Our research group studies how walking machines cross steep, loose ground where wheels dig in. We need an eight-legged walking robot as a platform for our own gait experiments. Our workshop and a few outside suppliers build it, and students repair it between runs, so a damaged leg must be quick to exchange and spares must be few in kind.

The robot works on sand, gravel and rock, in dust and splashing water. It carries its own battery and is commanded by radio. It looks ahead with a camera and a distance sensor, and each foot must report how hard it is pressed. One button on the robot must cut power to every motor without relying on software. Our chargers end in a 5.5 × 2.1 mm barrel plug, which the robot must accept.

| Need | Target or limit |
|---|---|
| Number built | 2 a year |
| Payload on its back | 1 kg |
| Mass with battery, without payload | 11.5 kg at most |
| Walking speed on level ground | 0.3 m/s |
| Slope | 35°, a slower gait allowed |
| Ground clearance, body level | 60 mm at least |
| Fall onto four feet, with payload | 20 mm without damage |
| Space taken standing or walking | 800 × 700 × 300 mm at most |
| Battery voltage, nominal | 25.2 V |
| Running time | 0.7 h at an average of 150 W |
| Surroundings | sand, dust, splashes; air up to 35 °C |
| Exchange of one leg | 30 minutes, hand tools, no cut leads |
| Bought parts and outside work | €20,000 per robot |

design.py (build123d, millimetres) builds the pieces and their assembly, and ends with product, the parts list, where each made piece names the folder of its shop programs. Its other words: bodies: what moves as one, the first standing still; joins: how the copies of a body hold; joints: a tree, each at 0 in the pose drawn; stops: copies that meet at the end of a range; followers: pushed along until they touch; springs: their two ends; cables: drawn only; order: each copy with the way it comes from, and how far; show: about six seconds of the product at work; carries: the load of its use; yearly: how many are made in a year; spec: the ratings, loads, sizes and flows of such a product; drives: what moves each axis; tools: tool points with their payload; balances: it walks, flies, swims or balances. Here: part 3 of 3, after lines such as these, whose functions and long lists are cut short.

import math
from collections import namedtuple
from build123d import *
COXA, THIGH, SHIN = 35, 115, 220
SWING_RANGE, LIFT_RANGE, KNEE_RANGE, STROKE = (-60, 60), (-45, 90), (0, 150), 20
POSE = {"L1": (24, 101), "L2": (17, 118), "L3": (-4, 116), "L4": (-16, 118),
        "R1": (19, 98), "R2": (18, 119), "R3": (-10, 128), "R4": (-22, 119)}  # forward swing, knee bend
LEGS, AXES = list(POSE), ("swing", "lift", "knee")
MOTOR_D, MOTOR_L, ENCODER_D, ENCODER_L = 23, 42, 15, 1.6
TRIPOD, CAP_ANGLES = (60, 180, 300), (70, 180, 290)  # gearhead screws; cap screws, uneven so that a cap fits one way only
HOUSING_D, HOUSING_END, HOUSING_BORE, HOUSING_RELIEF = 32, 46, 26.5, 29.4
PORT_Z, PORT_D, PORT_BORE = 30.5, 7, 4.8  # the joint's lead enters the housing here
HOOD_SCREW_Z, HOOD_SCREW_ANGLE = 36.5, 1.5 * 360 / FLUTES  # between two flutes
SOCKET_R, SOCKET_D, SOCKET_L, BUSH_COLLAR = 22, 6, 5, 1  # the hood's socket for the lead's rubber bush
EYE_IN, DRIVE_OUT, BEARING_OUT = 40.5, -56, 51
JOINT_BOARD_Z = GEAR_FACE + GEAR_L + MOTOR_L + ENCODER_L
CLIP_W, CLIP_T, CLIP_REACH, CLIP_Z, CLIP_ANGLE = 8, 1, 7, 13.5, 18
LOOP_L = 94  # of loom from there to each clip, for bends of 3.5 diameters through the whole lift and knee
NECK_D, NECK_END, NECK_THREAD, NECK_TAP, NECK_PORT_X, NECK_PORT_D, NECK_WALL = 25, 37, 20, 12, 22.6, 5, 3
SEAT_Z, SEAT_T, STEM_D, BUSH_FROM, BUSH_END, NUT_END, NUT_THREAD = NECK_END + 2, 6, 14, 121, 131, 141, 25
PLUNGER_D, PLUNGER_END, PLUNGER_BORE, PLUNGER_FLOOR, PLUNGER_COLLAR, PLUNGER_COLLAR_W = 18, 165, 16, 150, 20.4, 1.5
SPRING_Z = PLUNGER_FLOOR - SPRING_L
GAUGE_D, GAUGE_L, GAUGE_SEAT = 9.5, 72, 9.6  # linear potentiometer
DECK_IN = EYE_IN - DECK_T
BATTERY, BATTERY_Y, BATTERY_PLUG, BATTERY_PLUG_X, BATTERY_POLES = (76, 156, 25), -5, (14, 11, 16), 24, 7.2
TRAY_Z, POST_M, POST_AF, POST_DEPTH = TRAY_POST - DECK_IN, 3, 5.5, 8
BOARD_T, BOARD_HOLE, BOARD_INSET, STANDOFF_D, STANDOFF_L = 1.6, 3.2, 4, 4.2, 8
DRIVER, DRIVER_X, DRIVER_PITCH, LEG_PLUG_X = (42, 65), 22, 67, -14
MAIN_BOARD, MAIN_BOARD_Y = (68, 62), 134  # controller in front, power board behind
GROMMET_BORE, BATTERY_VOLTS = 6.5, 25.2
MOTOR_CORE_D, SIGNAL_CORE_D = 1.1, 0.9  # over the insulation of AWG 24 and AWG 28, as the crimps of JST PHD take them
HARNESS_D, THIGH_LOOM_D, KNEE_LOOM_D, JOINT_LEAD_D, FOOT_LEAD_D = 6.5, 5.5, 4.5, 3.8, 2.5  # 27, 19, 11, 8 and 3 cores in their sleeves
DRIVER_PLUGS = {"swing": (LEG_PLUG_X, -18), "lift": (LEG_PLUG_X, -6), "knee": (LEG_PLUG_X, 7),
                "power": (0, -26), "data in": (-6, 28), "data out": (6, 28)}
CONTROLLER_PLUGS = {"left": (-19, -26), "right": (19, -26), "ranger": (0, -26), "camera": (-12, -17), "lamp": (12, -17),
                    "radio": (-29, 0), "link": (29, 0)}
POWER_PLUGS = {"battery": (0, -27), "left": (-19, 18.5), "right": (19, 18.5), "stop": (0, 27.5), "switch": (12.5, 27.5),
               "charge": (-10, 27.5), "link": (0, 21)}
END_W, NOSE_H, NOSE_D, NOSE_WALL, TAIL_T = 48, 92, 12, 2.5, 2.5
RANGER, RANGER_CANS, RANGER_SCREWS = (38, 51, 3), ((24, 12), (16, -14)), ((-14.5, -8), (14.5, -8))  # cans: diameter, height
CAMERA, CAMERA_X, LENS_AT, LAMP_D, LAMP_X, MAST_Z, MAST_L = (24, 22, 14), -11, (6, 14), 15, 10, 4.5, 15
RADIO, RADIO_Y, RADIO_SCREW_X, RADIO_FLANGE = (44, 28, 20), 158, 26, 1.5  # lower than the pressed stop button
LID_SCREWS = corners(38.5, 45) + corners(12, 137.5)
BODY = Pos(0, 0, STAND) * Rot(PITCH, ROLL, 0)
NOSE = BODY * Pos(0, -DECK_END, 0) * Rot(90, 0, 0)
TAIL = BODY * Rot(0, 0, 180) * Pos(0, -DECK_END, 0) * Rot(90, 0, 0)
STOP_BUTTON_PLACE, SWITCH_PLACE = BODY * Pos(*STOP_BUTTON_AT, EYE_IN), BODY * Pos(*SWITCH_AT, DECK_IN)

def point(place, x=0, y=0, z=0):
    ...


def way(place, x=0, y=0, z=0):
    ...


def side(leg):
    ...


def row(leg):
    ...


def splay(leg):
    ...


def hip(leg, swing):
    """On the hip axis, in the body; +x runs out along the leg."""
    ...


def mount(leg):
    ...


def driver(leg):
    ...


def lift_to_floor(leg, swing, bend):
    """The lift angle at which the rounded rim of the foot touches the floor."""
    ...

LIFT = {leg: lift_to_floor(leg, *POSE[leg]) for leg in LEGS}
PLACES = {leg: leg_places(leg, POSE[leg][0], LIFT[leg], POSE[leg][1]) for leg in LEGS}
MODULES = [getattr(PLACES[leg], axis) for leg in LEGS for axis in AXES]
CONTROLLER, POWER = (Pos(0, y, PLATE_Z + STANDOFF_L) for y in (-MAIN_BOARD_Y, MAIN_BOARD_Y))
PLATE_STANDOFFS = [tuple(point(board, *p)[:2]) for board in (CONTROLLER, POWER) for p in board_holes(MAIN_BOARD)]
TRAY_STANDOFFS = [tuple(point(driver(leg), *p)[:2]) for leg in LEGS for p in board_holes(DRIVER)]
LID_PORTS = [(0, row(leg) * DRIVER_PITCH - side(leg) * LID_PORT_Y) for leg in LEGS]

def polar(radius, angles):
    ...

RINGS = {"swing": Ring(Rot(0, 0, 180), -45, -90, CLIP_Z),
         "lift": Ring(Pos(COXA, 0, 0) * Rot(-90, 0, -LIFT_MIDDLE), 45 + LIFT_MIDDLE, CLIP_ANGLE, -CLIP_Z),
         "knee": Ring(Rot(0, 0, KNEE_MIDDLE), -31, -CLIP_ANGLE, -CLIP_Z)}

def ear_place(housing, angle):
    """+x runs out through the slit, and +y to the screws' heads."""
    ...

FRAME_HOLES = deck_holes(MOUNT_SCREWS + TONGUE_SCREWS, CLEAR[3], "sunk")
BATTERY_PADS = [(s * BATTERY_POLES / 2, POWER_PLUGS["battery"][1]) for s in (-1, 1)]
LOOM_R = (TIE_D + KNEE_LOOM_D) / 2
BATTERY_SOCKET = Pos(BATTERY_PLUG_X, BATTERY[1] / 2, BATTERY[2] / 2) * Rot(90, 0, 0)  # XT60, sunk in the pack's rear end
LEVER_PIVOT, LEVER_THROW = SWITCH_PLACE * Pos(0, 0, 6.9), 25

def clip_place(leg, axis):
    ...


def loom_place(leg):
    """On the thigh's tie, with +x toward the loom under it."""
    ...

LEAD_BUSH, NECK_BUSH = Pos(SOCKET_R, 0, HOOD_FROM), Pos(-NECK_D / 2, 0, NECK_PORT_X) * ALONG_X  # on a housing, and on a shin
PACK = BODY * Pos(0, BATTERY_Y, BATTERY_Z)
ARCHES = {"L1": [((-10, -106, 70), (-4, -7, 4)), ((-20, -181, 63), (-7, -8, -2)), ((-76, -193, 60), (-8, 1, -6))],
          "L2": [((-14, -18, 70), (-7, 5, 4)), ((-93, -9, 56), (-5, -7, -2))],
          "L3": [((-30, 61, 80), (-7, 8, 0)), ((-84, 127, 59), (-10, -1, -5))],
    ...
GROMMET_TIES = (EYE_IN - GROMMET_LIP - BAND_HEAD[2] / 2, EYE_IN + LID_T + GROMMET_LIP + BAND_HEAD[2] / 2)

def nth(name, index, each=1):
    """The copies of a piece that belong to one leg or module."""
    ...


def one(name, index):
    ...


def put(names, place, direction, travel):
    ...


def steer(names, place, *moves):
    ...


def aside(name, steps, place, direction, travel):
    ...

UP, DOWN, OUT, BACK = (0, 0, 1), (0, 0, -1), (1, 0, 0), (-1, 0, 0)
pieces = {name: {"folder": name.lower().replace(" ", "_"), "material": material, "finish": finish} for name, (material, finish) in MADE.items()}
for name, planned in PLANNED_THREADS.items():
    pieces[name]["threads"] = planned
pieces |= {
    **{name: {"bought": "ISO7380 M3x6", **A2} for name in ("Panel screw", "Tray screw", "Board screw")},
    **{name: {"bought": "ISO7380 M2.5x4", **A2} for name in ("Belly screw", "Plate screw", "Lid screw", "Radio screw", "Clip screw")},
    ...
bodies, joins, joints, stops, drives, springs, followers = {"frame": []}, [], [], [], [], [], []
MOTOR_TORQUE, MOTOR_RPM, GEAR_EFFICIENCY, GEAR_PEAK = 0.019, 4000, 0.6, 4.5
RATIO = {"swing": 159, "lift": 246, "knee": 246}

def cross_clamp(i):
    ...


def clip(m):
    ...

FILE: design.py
def housing_side(m):
    singles = ("Motor housing", "Gearmotor", "Motor steady", "Joint board", "Socket hood", "Lead bush", "Clamp screw", "Clip screw")
    pairs = ("Hood screw", "Pinch screw", "Bearing inner ring")
    return [*[one(name, m) for name in singles], *[copy for name in pairs for copy in nth(name, m, 2)], *nth("Gearhead screw", m, 3), clip(m)]


def yoke_side(m):
    singles = ("Gear shaft", "Angle magnet", "Drive hub", "Hub screw", "Cap O-ring", "Cap")
    return [one(name, m) for name in singles] + nth("Cap screw", m, 3) + nth("Bearing outer ring", m, 2)


def eyes(m):
    i, axis = divmod(m, 3)
    return [one(name, 2 * i + axis - 1) for name in ("Drive eye", "Bearing eye")] if axis else [one("Hip drive arm", i), one("Hip bearing arm", i)]


for i, (leg, p) in enumerate(PLACES.items()):
    coxa, thigh, shin, foot, gauge = (f"{leg} {link}" for link in ("coxa", "thigh", "shin", "foot", "gauge"))
    bodies["frame"] += eyes(3 * i) + yoke_side(3 * i)
    bodies[coxa] = [cross_clamp(i)] + housing_side(3 * i) + housing_side(3 * i + 1)
    bodies[thigh] = eyes(3 * i + 1) + eyes(3 * i + 2) + yoke_side(3 * i + 1) + yoke_side(3 * i + 2) + [one("Thigh tie", i), one("Loom tie", i)]
    bodies[thigh] += nth("Thigh rod", i, 2) + nth("Rear thigh rod", i, 2) + nth("Lug screw", i, 8) + nth("Tie screw", i, 4)
    bodies[shin] = [one(name, i) for name in ("Knee clamp", "Neck grommet", "Shin sleeve", "Spring seat", "Seat screw", "Linear pot", "Spring",
                                              "Bumper", "Guide bush", "Wiper ring", "Sleeve nut", "Neck bush")] + housing_side(3 * i + 2)
    bodies[foot] = [one(name, i) for name in ("Plunger", "Guide ring", "Foot rod", "Foot stud", "Foot")]
    for k, (axis, on, moves, sense, limits, angle) in enumerate((("swing", "frame", coxa, -1, SWING_RANGE, POSE[leg][0] - splay(leg)),
                                                                 ("lift", coxa, thigh, -1, LIFT_RANGE, LIFT[leg]),
                                                                 ("knee", thigh, shin, 1, KNEE_RANGE, POSE[leg][1]))):
        place, pair = getattr(p, axis).housing, [one("Gearmotor", 3 * i + k), one("Gear shaft", 3 * i + k)]
        joints.append({"name": f"{leg} {axis}", "type": "hinge", "on": on, "moves": moves, "at": point(place),
                       "axis": way(place, z=sense * side(leg)), "range": [round(limit - angle, 2) for limit in limits]})
        drives.append({"joint": f"{leg} {axis}", "by": pair if axis == "lift" else pair[::-1], "brake": False, "peak": GEAR_PEAK,
                       "rated": round(MOTOR_TORQUE * RATIO[axis] * GEAR_EFFICIENCY, 1), "speed": round(6 * MOTOR_RPM / RATIO[axis])})
    joints.append({"name": f"{leg} spring", "type": "slide", "on": shin, "moves": foot, "at": point(p.shin, z=BUSH_END),
                   "axis": way(p.shin, z=-1), "range": [0, STROKE]})
    stops += [{"joint": f"{leg} spring", "at": at, "between": [one("Plunger", i), one(name, i)]} for at, name in ((0, "Guide bush"), (STROKE, "Bumper"))]
    springs.append({"copy": one("Spring", i), "from": [shin, point(p.shin, z=SPRING_Z)], "to": [foot, point(p.shin, z=PLUNGER_FLOOR)]})
    bodies[gauge] = [one("Linear pot rod", i)]  # the potentiometer's own spring keeps it on the plunger, which is free to turn
    joints.append({**joints[-1], "name": gauge, "moves": gauge, "at": point(p.shin, z=SEAT_Z + GAUGE_L)})
    followers.append({"joint": gauge, "between": [one("Linear pot rod", i), one("Plunger", i)], "toward": -1})
    joins += [[one(name, i), one("Knee clamp", i), "glue"] for name in ("Neck grommet", "Neck bush")]
    joins += [[one("Bumper", i), one("Spring seat", i), "press"], [one("Loom tie", i), one("Thigh tie", i), "tie"]]

bodies |= {"stop button": ["Stop button head-1"], "main switch": ["Switch lever-1"]}
joints += [{"name": "stop button", "type": "slide", "on": "frame", "moves": "stop button", "at": point(STOP_BUTTON_PLACE),
            "axis": way(BODY, z=-1), "range": [0, 4], "holds_by": ["Stop button head-1", "Stop button-1"]},
           {"name": "main switch", "type": "hinge", "on": "frame", "moves": "main switch", "at": point(LEVER_PIVOT),
            "axis": way(BODY, x=1), "range": [0, LEVER_THROW], "holds_by": ["Switch lever-1", "Main switch-1"]}]

for m in range(len(MODULES)):
    joins += [[ring, one("Motor housing", m), "press"] for ring in nth("Bearing inner ring", m, 2)]
    joins += [[one("Knee clamp", m // 3) if m % 3 == 2 else cross_clamp(m // 3), one("Motor housing", m), "clamp"],
              [one("Motor steady", m), one("Motor housing", m), "press"], [one("Joint board", m), one("Gearmotor", m), "solder"],
              [one("Angle magnet", m), one("Cap", m), "press"],
              [one("Lead bush", m), one("Socket hood", m), "glue"], [one("Socket hood", m), one("Motor housing", m), "glue"],  # polyurethane sealant, also round the cores
              [one("Drive hub", m), one("Gear shaft", m), "glue"]]  # retaining compound fills the flat's play, and alone bears about 10 N m
STANDOFFS = nth("Standoff", 0, len(PLATE_STANDOFFS + TRAY_STANDOFFS))
ON_PLATES = len(PLATE_STANDOFFS)
joins += [[name, one("Board plate", k // 4) if k < ON_PLATES else "Tray-1", "press"] for k, name in enumerate(STANDOFFS)]
joins += [[pad, "Tray-1", "glue"] for pad in nth("Battery pad", 0, 2)]
joins += [[seal, end, "glue"] for k, end in enumerate(("Nose box-1", "Tail plate-1")) for seal in nth("Corner seal", k, 2)]
joins += [["Seam strip-1", "Lid half-1", "glue"]]
joins += [[strap, held, "tie"] for strap in nth("Battery strap", 0, 2) for held in ("Tray-1", "Battery-1")]


# ---- Order of assembly
def motor_steps(m):
    """Builds a module, which can be tested through its plug, clamps it in its ring, and adds the front bearing.
    The lead's cores are pushed up beside the motor while the housing's mouth is still open."""
    h, ear = MODULES[m].housing, side(LEGS[m // 3]) * RINGS[AXES[m % 3]].ear
    hood = [{"put": [one("Socket hood", m)]}, put(one("Lead bush", m), h, DOWN, 10)]
    inside = [{"put": [one("Motor housing", m)]},
              put([one("Bearing inner ring", 2 * m + 1), one("Bearing outer ring", 2 * m + 1)], h, UP, 10),
              put([one("Gearmotor", m), one("Gear shaft", m)], h, UP, 110),
              put(nth("Gearhead screw", m, 3), h, DOWN, 20),
              put(one("Drive hub", m), h, DOWN, 15),
              *aside(f"hood {m + 1}", hood, h, OUT, 10),
              *[put(name, h * Rot(0, 0, s * HOOD_SCREW_ANGLE), OUT, 8) for name, s in zip(nth("Hood screw", m, 2), (-1, 1))],
              put(one("Motor steady", m), h, UP, 20),
              put(one("Joint board", m), h, UP, 10)]
    return [*aside(f"motor {m + 1}", inside, h, UP, 85),
            put(one("Clamp screw", m), h, OUT, 10),
            put(nth("Pinch screw", m, 2), ear_place(h, ear), (0, 1, 0), 15),
            put([one("Bearing inner ring", 2 * m), one("Bearing outer ring", 2 * m)], h, DOWN, 20)]


def closing_steps(m):
    y = MODULES[m].yoke
    return [put(one("Hub screw", m), y, BACK, 22), put(one("Cap O-ring", m), y, UP, 30),
            *aside(f"cap {m + 1}", [{"put": [one("Cap", m)]}, put(one("Angle magnet", m), y, DOWN, 25)], y, UP, 30),
            *[put(name, y * Rot(0, 0, a), OUT, 6) for name, a in zip(nth("Cap screw", m, 3), CAP_ANGLES)]]


def harness_steps(m):
    place = clip_place(LEGS[m // 3], AXES[m % 3])
    return [put(clip(m), place, UP, 10), put(one("Clip screw", m), place, UP, 10)]


def thigh_side_steps(i, leg, half):
    """half 0 is the drive side, which brings the tie; half 1 is the bearing side."""
    y, outward = PLACES[leg].lift.yoke, (DOWN, UP)[half]
    near, far = nth(("Drive eye", "Bearing eye")[half], i, 2)
    steps = [{"put": [near]}, put(nth(("Thigh rod", "Rear thigh rod")[half], i, 2), y, OUT, 20), put(far, y, OUT, 20),
             put(nth("Lug screw", 2 * i + half, 4), y, outward, 12)]
    if half == 0:
        steps += [put(one("Thigh tie", i), y, UP, 15), put(nth("Tie screw", 2 * i, 2), y, UP, 105)]
    return aside(f"{leg} thigh side {half + 1}", steps, y, outward, 35)


def leg_steps(i, leg):
    p = PLACES[leg]
    plunger = [{"put": [one("Spring seat", i)]}, put([one("Linear pot", i), one("Linear pot rod", i)], p.shin, DOWN, 120),
               put(one("Seat screw", i), p.shin, OUT, 10), put(one("Bumper", i), p.shin, UP, 110), put(one("Spring", i), p.shin, UP, 50),
               put(one("Plunger", i), p.shin, UP, 95), put(one("Guide ring", i), p.shin, UP, 105)]
    knee = [{"put": [one("Knee clamp", i)]}, put(one("Neck grommet", i), p.shin, OUT, 12), *motor_steps(3 * i + 2),
            put(one("Shin sleeve", i), p.shin, UP, 20), *aside(f"{leg} plunger", plunger, p.shin, UP, 110),
            *[put(one(name, i), p.shin, UP, 70) for name in ("Guide bush", "Wiper ring", "Sleeve nut", "Foot rod")],
            put([one("Foot stud", i), one("Foot", i)], p.shin, UP, 25), put(one("Neck bush", i), p.shin, BACK, 15), *harness_steps(3 * i + 2)]
    whole = [{"put": [cross_clamp(i)]}, *motor_steps(3 * i), *motor_steps(3 * i + 1),
             *thigh_side_steps(i, leg, 0), *aside(f"{leg} lower leg", knee, p.knee.yoke, UP, 25), *thigh_side_steps(i, leg, 1),
             put(nth("Tie screw", 2 * i + 1, 2), p.lift.yoke, UP, 15), *closing_steps(3 * i + 1), *closing_steps(3 * i + 2),
             {"put": [one("Loom tie", i)], "in_place": "tied"}, *harness_steps(3 * i + 1), *harness_steps(3 * i)]
    # The leg is stood in its drive arm; the bearing arm then comes down over bearing and dowels, and the set screw follows its bolts.
    return [put(one("Hip drive arm", i), BODY, DOWN, 25), put(nth("Arm bolt", i, 2), BODY, DOWN, 25), put(one("Hip shim", i), BODY, UP, 15),
            *aside(f"{leg} leg", whole, BODY, UP, 25), put(one("Hip bearing arm", i), BODY, UP, 25),
            put(nth("Arm bolt", i + len(LEGS), 2), BODY, UP, 25), *closing_steps(3 * i)]


def mount_steps(i):
    steps = [{"put": [one("Hip mount", i)]}, put(nth("Arm dowel", i, 2), BODY, DOWN, 10), put(nth("Arm dowel", i + len(LEGS), 2), BODY, UP, 10)]
    return aside(f"mount {i + 1}", steps, BODY, UP, 20)


def board_plate_steps(k, board):
    steps = [{"put": [one("Board plate", k)]}, put(nth("Standoff", k, 4), BODY, DOWN, 12),
             put(one(board, 0), BODY, UP, 15), put(nth("Board screw", k, 4), BODY, UP, 25)]
    return [*aside(board.lower(), steps, BODY, DOWN, 50), put(nth("Plate screw", k, 4), BODY, DOWN, 15)]


def driver_steps(i, leg):
    return [steer([one("Driver board", i)], BODY, (0, 0, 21), (-12 * side(leg), -3 * row(leg), 0), (0, 0, 50)),
            put(nth("Board screw", i + 2, 4), BODY, UP, 60)]


nose_steps = [{"put": ["Nose box-1"]}, put(["Camera-1", "Camera lens-1"], NOSE, (0, 1, 0), 20), put("Lamp-1", NOSE, (0, 1, 0), 20),
              put(nth("Stud nut", 0, 2), NOSE, (0, -1, 0), 6), put("Ranger-1", NOSE, DOWN, 30), put(nth("Ranger screw", 0, 2), NOSE, DOWN, 20),
              put("Nose panel-1", NOSE, UP, 10), put(nth("Nose screw", 0, 4), NOSE, UP, 10), put("Chin screw-1", NOSE, (0, -1, 0), 10),
              put(nth("Corner seal", 0, 2), NOSE, DOWN, 15)]
tail_steps = [{"put": ["Tail plate-1"]}, put("Charge socket-1", TAIL, UP, 20), put("Socket nut-1", TAIL, DOWN, 20),
              put(nth("Corner seal", 1, 2), TAIL, DOWN, 15)]

top_steps = [{"put": ["Top deck-1"]}, put(["Stop button-1", "Stop button head-1"], BODY, UP, 20), put("Stop button nut-1", BODY, DOWN, 15),
             put("Stop contacts-1", BODY, DOWN, 15),
             steer(["Main switch-1", "Switch lever-1"], BODY, (0, 0, -10), (0, -1.5, 0), (0, 0, -15)), put("Switch nut-1", BODY, UP, 25)]
tray_steps = [{"put": ["Tray-1"]}, put(STANDOFFS[ON_PLATES:], BODY, DOWN, 12), put(nth("Battery pad", 0, 2), BODY, DOWN, 10)]
# All that follows the top deck comes off again with the frame standing.
order = [{"put": ["Bottom deck-1"]}, put(nth("Tray post", 0, 4), BODY, UP, 12), put(nth("Post screw", 0, 4), BODY, DOWN, 15),
         *[step for i in range(len(LEGS)) for step in mount_steps(i)],
         *aside("nose", nose_steps, NOSE, UP, 30), *aside("tail", tail_steps, TAIL, UP, 40),
         put(nth("Frame screw", 0, len(FRAME_HOLES)), BODY, DOWN, 15),
         *aside("tray", tray_steps, BODY, UP, 70), put(nth("Tray screw", 0, 4), BODY, UP, 60),
         *aside("top deck", top_steps, BODY, UP, 40), put(nth("Frame screw", 1, len(FRAME_HOLES)), BODY, UP, 15),
         put("Side panel-1", BODY, BACK, 40), put("Side panel-2", BODY, OUT, 40),
         *[put(nth("Panel screw", i, 2), BODY * mount(leg), OUT, 12) for i, leg in enumerate(LEGS)],
         *[step for i, leg in enumerate(LEGS) for step in leg_steps(i, leg)],
         put("Radio-1", BODY, UP, 40), put(nth("Radio screw", 0, 2), BODY, UP, 40), put("Aerial-1", BODY, UP, 15),
         *board_plate_steps(0, "Controller board"), *board_plate_steps(1, "Power board"),
         *[step for i, leg in enumerate(LEGS) for step in driver_steps(i, leg)],
         *aside("left lid", [{"put": ["Lid half-1"]}, put("Seam strip-1", BODY, DOWN, 10)], BODY, UP, 70),
         *[put(nth("Lid grommet", k, 4), BODY, OUT, 20) for k in (0, 1)],
         {"put": nth("Cable tie", 0, 2 * len(LEGS)), "in_place": "tied"},
         put("Lid half-2", BODY, UP, 70), put(nth("Lid screw", 0, len(LID_SCREWS)), BODY, UP, 15),
         *aside("battery", [{"put": ["Battery-1"]}, put("Battery plug-1", BODY, (0, 1, 0), 10)], BODY, DOWN, 45),  # plugged in below the hatch
         {"put": nth("Battery strap", 0, 2), "in_place": "tied"},
         put("Belly cover-1", BODY, DOWN, 25), put(nth("Belly screw", 0, 4), BODY, DOWN, 15)]


# ---- Cables
# Rails: 25.2 V from the battery (45 A, XT60, 2.5 mm2) to a left and a right motor bus, each 3 A in walking and 16.4 A at most, through
#   its own 20 A fuse, 23 A relay and two 50 A transistors; each leg has its own pair of contacts (7 A) and its own lead, 4.1 A at most.
#   25.2 V for the logic straight from the battery through a 2 A fuse and the main switch; from it 5 V, 1 A on the power board
#   (controller, radio, nose) and 3.3 V, 1 A on each driver board (processor, sensors); 3.3 V, 0.1 A on the controller.
#   The socket charges at 1 A through a diode and the 2 A fuse.
# Each leg's driver board (5 A fuse, three 3.6 A bridges, limited to the gearheads' peak: 1.8 A swing, 1.14 A lift and knee) has three
#   keyed sockets of different size (JST PHD, 3 A). Each joint's own lead runs to one without a splice: two motor cores of 0.2 mm2 and
#   six of 0.08 mm2 (supply, encoder, angle, temperature); the foot potentiometer's three share the knee's plug. A wrap-around sleeve
#   makes them one harness, and a clip holds it on each ring, so that it bends only in its free loops.
# On each board, sockets of one size and series are wired alike, so that no plug fits where it would do harm.
# Ranger, camera, lamp and radio plug into the controller, which commands the drivers over RS-485, in and out of each board.
#   A TVS array (SM712) lies between each of these sockets and its transceiver.
# The stop button lies in series with the relays' coils and the controller's run output: either cuts all drives. The button also turns
#   off the transistors, which ramp the buses up after the contacts have closed. The controller senses button, contacts and buses,
#   won't start if one has stuck, and waits for a new start after a release. There are no brakes: the body sinks onto its hip eyes.
# The leads of controller and power board are 60 mm longer than drawn, to let their plates down
def via(body, place, at, direction):
    return [body, point(place, *at), way(place, *direction)]


def cable(d, colour, *through):
    return {"d": d, "finish": f"{colour} plastic", "through": list(through)}


def inboard(at, direction):
    return via("frame", BODY, at, direction)


def plug(board, at, direction):
    return via("frame", BODY * board, (*at, BOARD_T + 1), direction)


def in_clip(body, leg, axis, d, heading):
    """Both ends of a clip's loop, in the order of a cable that runs up (1) or down (-1) the housing."""
    housing = getattr(PLACES[leg], axis).housing
    x, y, z = point(housing.inverse() * clip_place(leg, axis), CLIP_REACH, 0, CLIP_T + d / 2)
    return [via(body, housing, (x, y, z + end * heading * CLIP_W / 2), (0, 0, heading)) for end in (-1, 1)]


def along(body, place, s, spots):
    """Places and directions on a right leg, mirrored on a left one."""
    return [via(body, place, (x, s * y, z), (u, s * v, w)) for (x, y, z), (u, v, w) in spots]


def thigh_loop(leg, start, end, heading):
    """A U of LOOP_L from one run of the knee's loom to the next, up (1) or down (-1) the joints' axes, bowed clear of hood and tie."""
    place = PLACES[leg].lift.yoke
    a, b = (Vector(point(place.inverse(), *spot[1])) for spot in (start, end))
    across, axis = Vector(a.X - b.X, a.Y - b.Y) / 2, Vector(0, 0, heading)
    centre, up = (a + b + axis * (LOOP_L - math.pi * across.length)) / 2, axis * across.length
    return [via(f"{leg} thigh", place, centre + across * u + up * v + Vector(0, side(leg) * bow), up * u - across * v)
            for (u, v), bow in zip(polar(1, (20, 85, 140)), LOOP_BOWS[heading])]


def into_bush(body, bush, length):
    return [via(body, bush, (0, 0, z), UP) for z in (-BUSH_COLLAR, length)]


SWING_LEAD = [((-2, -23, -12), (5, 0, -9)), ((14, -17, -22), (8, 6, 0)), ((24, -2, -11), (0, 5, 8))]
THIGH_LOOM = [((-22, 15, 16), (2, 8, -6)), ((-18, 32, -19), (4, 2, -9)), ((4, 29, -42), (8, -5, -3)), ((21, 10, -37), (3, -7, 6))]
FOOT_LEAD = [((24, -10, 16), (-2, -4, 9)), ((9, -21, 31), (-10, -1, 0))]
LOOP_BOWS = {1: (6.5, 4.5, 2), -1: (1.5, 1.5, 0.5)}
BARE_LEAD_D = (3.1, 3.1, 3.6)  # under the lid the cores run to their plugs without a sleeve
cables = []
for i, (leg, p) in enumerate(PLACES.items()):
    s, coxa, thigh, shin = side(leg), f"{leg} coxa", f"{leg} thigh", f"{leg} shin"
    at_lid = [inboard((*LID_PORTS[i], z), UP) for z in GROMMET_TIES]
    at_swing, at_lift, at_knee = (in_clip(body, leg, axis, d, heading) for body, axis, d, heading in
                                  ((coxa, "swing", HARNESS_D, -1), (coxa, "lift", THIGH_LOOM_D, 1), (shin, "knee", KNEE_LOOM_D, 1)))
    at_tie = [via(thigh, loom_place(leg), (LOOM_R, 0, end * s * CLIP_W / 2), (0, 0, -s)) for end in (1, -1)]
    cables += [cable(d, "white", plug(driver(leg), DRIVER_PLUGS[axis], UP), at_lid[0]) for axis, d in zip(AXES, BARE_LEAD_D)]
    cables += [
        cable(HARNESS_D, "white", *at_lid, *[inboard(*spot) for spot in ARCHES[leg]],
              via(coxa, p.coxa, (6, 24 * s, 28), (0.2, -0.3 * s, -1)), *at_swing),
        cable(JOINT_LEAD_D, "white", at_swing[-1], *along(coxa, p.swing.housing, s, SWING_LEAD), *into_bush(coxa, p.swing.housing * LEAD_BUSH, SOCKET_L)),
        cable(THIGH_LOOM_D, "white", at_swing[-1], *along(coxa, p.lift.housing, s, THIGH_LOOM), *at_lift),
        cable(JOINT_LEAD_D, "white", at_lift[-1], *into_bush(coxa, p.lift.housing * LEAD_BUSH, SOCKET_L)),
        cable(KNEE_LOOM_D, "white", at_lift[-1], *thigh_loop(leg, at_lift[-1], at_tie[0], 1), *at_tie, *thigh_loop(leg, at_tie[1], at_knee[0], -1), *at_knee),
        cable(JOINT_LEAD_D, "white", at_knee[-1], *into_bush(shin, p.knee.housing * LEAD_BUSH, SOCKET_L)),
        cable(FOOT_LEAD_D, "white", at_knee[-1], *along(shin, p.knee.housing, s, FOOT_LEAD), *into_bush(shin, p.shin * NECK_BUSH, NECK_WALL)),
        cable(SIGNAL_CORE_D, "grey", via(shin, p.shin * NECK_BUSH, (0, 0, NECK_WALL), UP), via(shin, p.shin, (0, 0, SEAT_Z), UP))]  # three side by side
    for body, module in zip((coxa, coxa, shin), (p.swing, p.lift, p.knee)):  # eight cores side by side, to the joint board
        gap = (MOTOR_D + HOUSING_BORE) / 4
        cables.append(cable(MOTOR_CORE_D, "grey", via(body, module.housing * LEAD_BUSH, (0, 0, SOCKET_L), UP),
                            *[via(body, module.housing, at, direction) for at, direction in
                              ((((SOCKET_R + gap) / 2, 0, PORT_Z + 0.5), (-1, 0, 0.3)), ((gap, 0, PORT_Z + 6), UP), ((gap, 0, JOINT_BOARD_Z), UP))]))

BUS_Z, BUS_LEAD_D, UNDER_TRAY, FORE, AFT = DECK_IN - 4, 3.5, TRAY_Z - 2.7, (0, -1, 0), (0, 1, 0)
for name, line in (("left", LEGS[:4]), ("right", LEGS[4:])):
    source = plug(CONTROLLER, CONTROLLER_PLUGS[name], UP)
    for k, leg in enumerate(line):
        lane = side(leg) * (DRIVER_X + (2.5 - k) * BUS_LEAD_D)
        x, y = POWER_PLUGS[name]
        top, last = MAIN_BOARD_Y + y - 6, point(driver(leg), *DRIVER_PLUGS["power"])[1] + 24
        cables.append(cable(BUS_LEAD_D, "red", plug(POWER, (x + side(leg) * (4.5 - 3 * k), y), UP), inboard((lane, top + 18, BUS_Z - 18), UP),
                            *[inboard((lane, v, BUS_Z), FORE) for v in (top, last) if v <= top], plug(driver(leg), DRIVER_PLUGS["power"], DOWN)))
        x, y, _ = point(driver(leg), *DRIVER_PLUGS["data in"])
        cables.append(cable(2.5, "grey", source, inboard((x, y - 20, BUS_Z - 6), AFT), plug(driver(leg), DRIVER_PLUGS["data in"], DOWN)))
        source = plug(driver(leg), DRIVER_PLUGS["data out"], UP)
for (pole, y), colour in zip(BATTERY_PADS, ("black", "red")):  # the loop lets battery and plug down out of the hatch
    start = BATTERY_SOCKET * Pos(-BATTERY_PLUG[0] / 2, pole, -BATTERY_PLUG[1] / 2)
    cables.append(cable(3.6, colour, via("frame", PACK * start, (0, 0, 0), BACK), via("frame", PACK * start, (-32, 0, 0), BACK),
                        via("frame", PACK * start, (-46, 1, -14), DOWN), via("frame", BODY * POWER, (-15, y, 17 + pole), OUT), plug(POWER, (pole, y), DOWN)))
cables += [
    cable(3, "grey", plug(CONTROLLER, CONTROLLER_PLUGS["link"], UP), inboard((32, -115, UNDER_TRAY), AFT), inboard((32, 125, UNDER_TRAY), AFT),
          plug(POWER, POWER_PLUGS["link"], DOWN)),
    cable(3, "grey", plug(CONTROLLER, CONTROLLER_PLUGS["radio"], UP), inboard((-32, -115, UNDER_TRAY), AFT), inboard((-32, 134, UNDER_TRAY), AFT),
          inboard((0, RADIO_Y, DECK_IN - 8), UP), inboard((0, RADIO_Y, EYE_IN), UP)),
    cable(2.5, "grey", via("frame", NOSE, (0, -5, NOSE_D - NOSE_WALL - RANGER[2]), DOWN), plug(CONTROLLER, CONTROLLER_PLUGS["ranger"], DOWN)),
    *[cable(1.5, "black", via("frame", NOSE, (x, EYE_IN, MAST_Z), (0, -1, 0)), via("frame", NOSE, (x, EYE_IN - MAST_L, MAST_Z), (0, -1, 0)),
            via("frame", NOSE, (x, 14, -8), DOWN), plug(CONTROLLER, CONTROLLER_PLUGS[name], DOWN)) for x, name in ((CAMERA_X, "camera"), (LAMP_X, "lamp"))],
    cable(2.5, "black", via("frame", STOP_BUTTON_PLACE, (0, 0, -28), DOWN), inboard((0, 178, -12), FORE), plug(POWER, POWER_PLUGS["stop"], DOWN)),
    cable(2.5, "black", via("frame", SWITCH_PLACE, (0, 0, -13.9), DOWN), *[inboard((-34.8, y, UNDER_TRAY), AFT) for y in (-118, 128)],
          plug(POWER, POWER_PLUGS["switch"], DOWN)),
    cable(2.5, "black", via("frame", TAIL, (0, 0, -10.5), DOWN), plug(POWER, POWER_PLUGS["charge"], DOWN)),
]


TRACK, STRIDE, STEP_H, GAIT_MIDDLE = 100, 22, 22, {"1": 30, "2": 9, "3": -9, "4": -30}


def foot_at(leg, x, y, z):
    """The joint values that put a foot at a place on or over the floor."""
    u, v, w = point((BODY * hip(leg, 0)).inverse(), x, y, z)
    out = math.hypot(u, v) - COXA
    bend = math.acos((out ** 2 + w ** 2 - THIGH ** 2 - SHIN ** 2) / (2 * THIGH * SHIN))
    lift = math.atan2(w, out) + math.atan2(SHIN * math.sin(bend), THIGH + SHIN * math.cos(bend))
    swing, lift, bend = map(math.degrees, (-side(leg) * math.atan2(v, u), lift, bend))
    angles = (swing - POSE[leg][0], (lift if z else lift_to_floor(leg, swing, bend)) - LIFT[leg], bend - POSE[leg][1])
    return {f"{leg} {axis}": round(angle, 2) for axis, angle in zip(AXES, angles)}


def tread(legs, forward, raised):
    """The first set stands at forward (-1 to 1) of its straight stride, the second opposite; raised feet swing out a little."""
    move = {}
    for leg in legs:
        up = STEP_H * (leg in raised)
        x, y, _ = point(hip(leg, GAIT_MIDDLE[leg[1]]), TRACK + up)
        move |= foot_at(leg, x, y - forward * STRIDE * (1 if leg in FIRST_SET else -1), up)
    return move


FIRST_SET, SECOND_SET = ("L1", "R2", "L3", "R4"), ("R1", "L2", "R3", "L4")
show = [{"move": tread(pair, 0, raised), "seconds": seconds}
        for pair in (("L2", "R4"), ("L4", "R2"), ("L1", "R1"), ("L3", "R3")) for raised, seconds in ((pair, 0.5), ((), 0.2))]
show += [{"move": tread(LEGS, *phase), "seconds": 0.25} for phase in ((0, FIRST_SET), (1, ()), (0, SECOND_SET), (-1, ())) * 3]
show += [{"move": {"L1 swing": 30, "L1 lift": 25, "L1 knee": -55}, "seconds": 1}]

product = {
    "name": "Eight-legged walking robot",
    "yearly": 2,
    "pieces": pieces,
    "bodies": bodies,
    "joins": joins,
    "joints": joints,
    "stops": stops,
    "springs": springs,
    "followers": followers,
    "drives": drives,
    "tools": [{"on": "Top deck-1", "at": point(BODY, z=EYE_IN), "payload_kg": 1}],
    "balances": True,
    "cables": cables,
    "order": order,
    "show": show,
    "carries": [{"on": ["Top deck-1"], "newtons": 10}],
    "spec": {"grams": 11500, "volts": BATTERY_VOLTS, "watts": 150, "run_hours": 0.7},
}
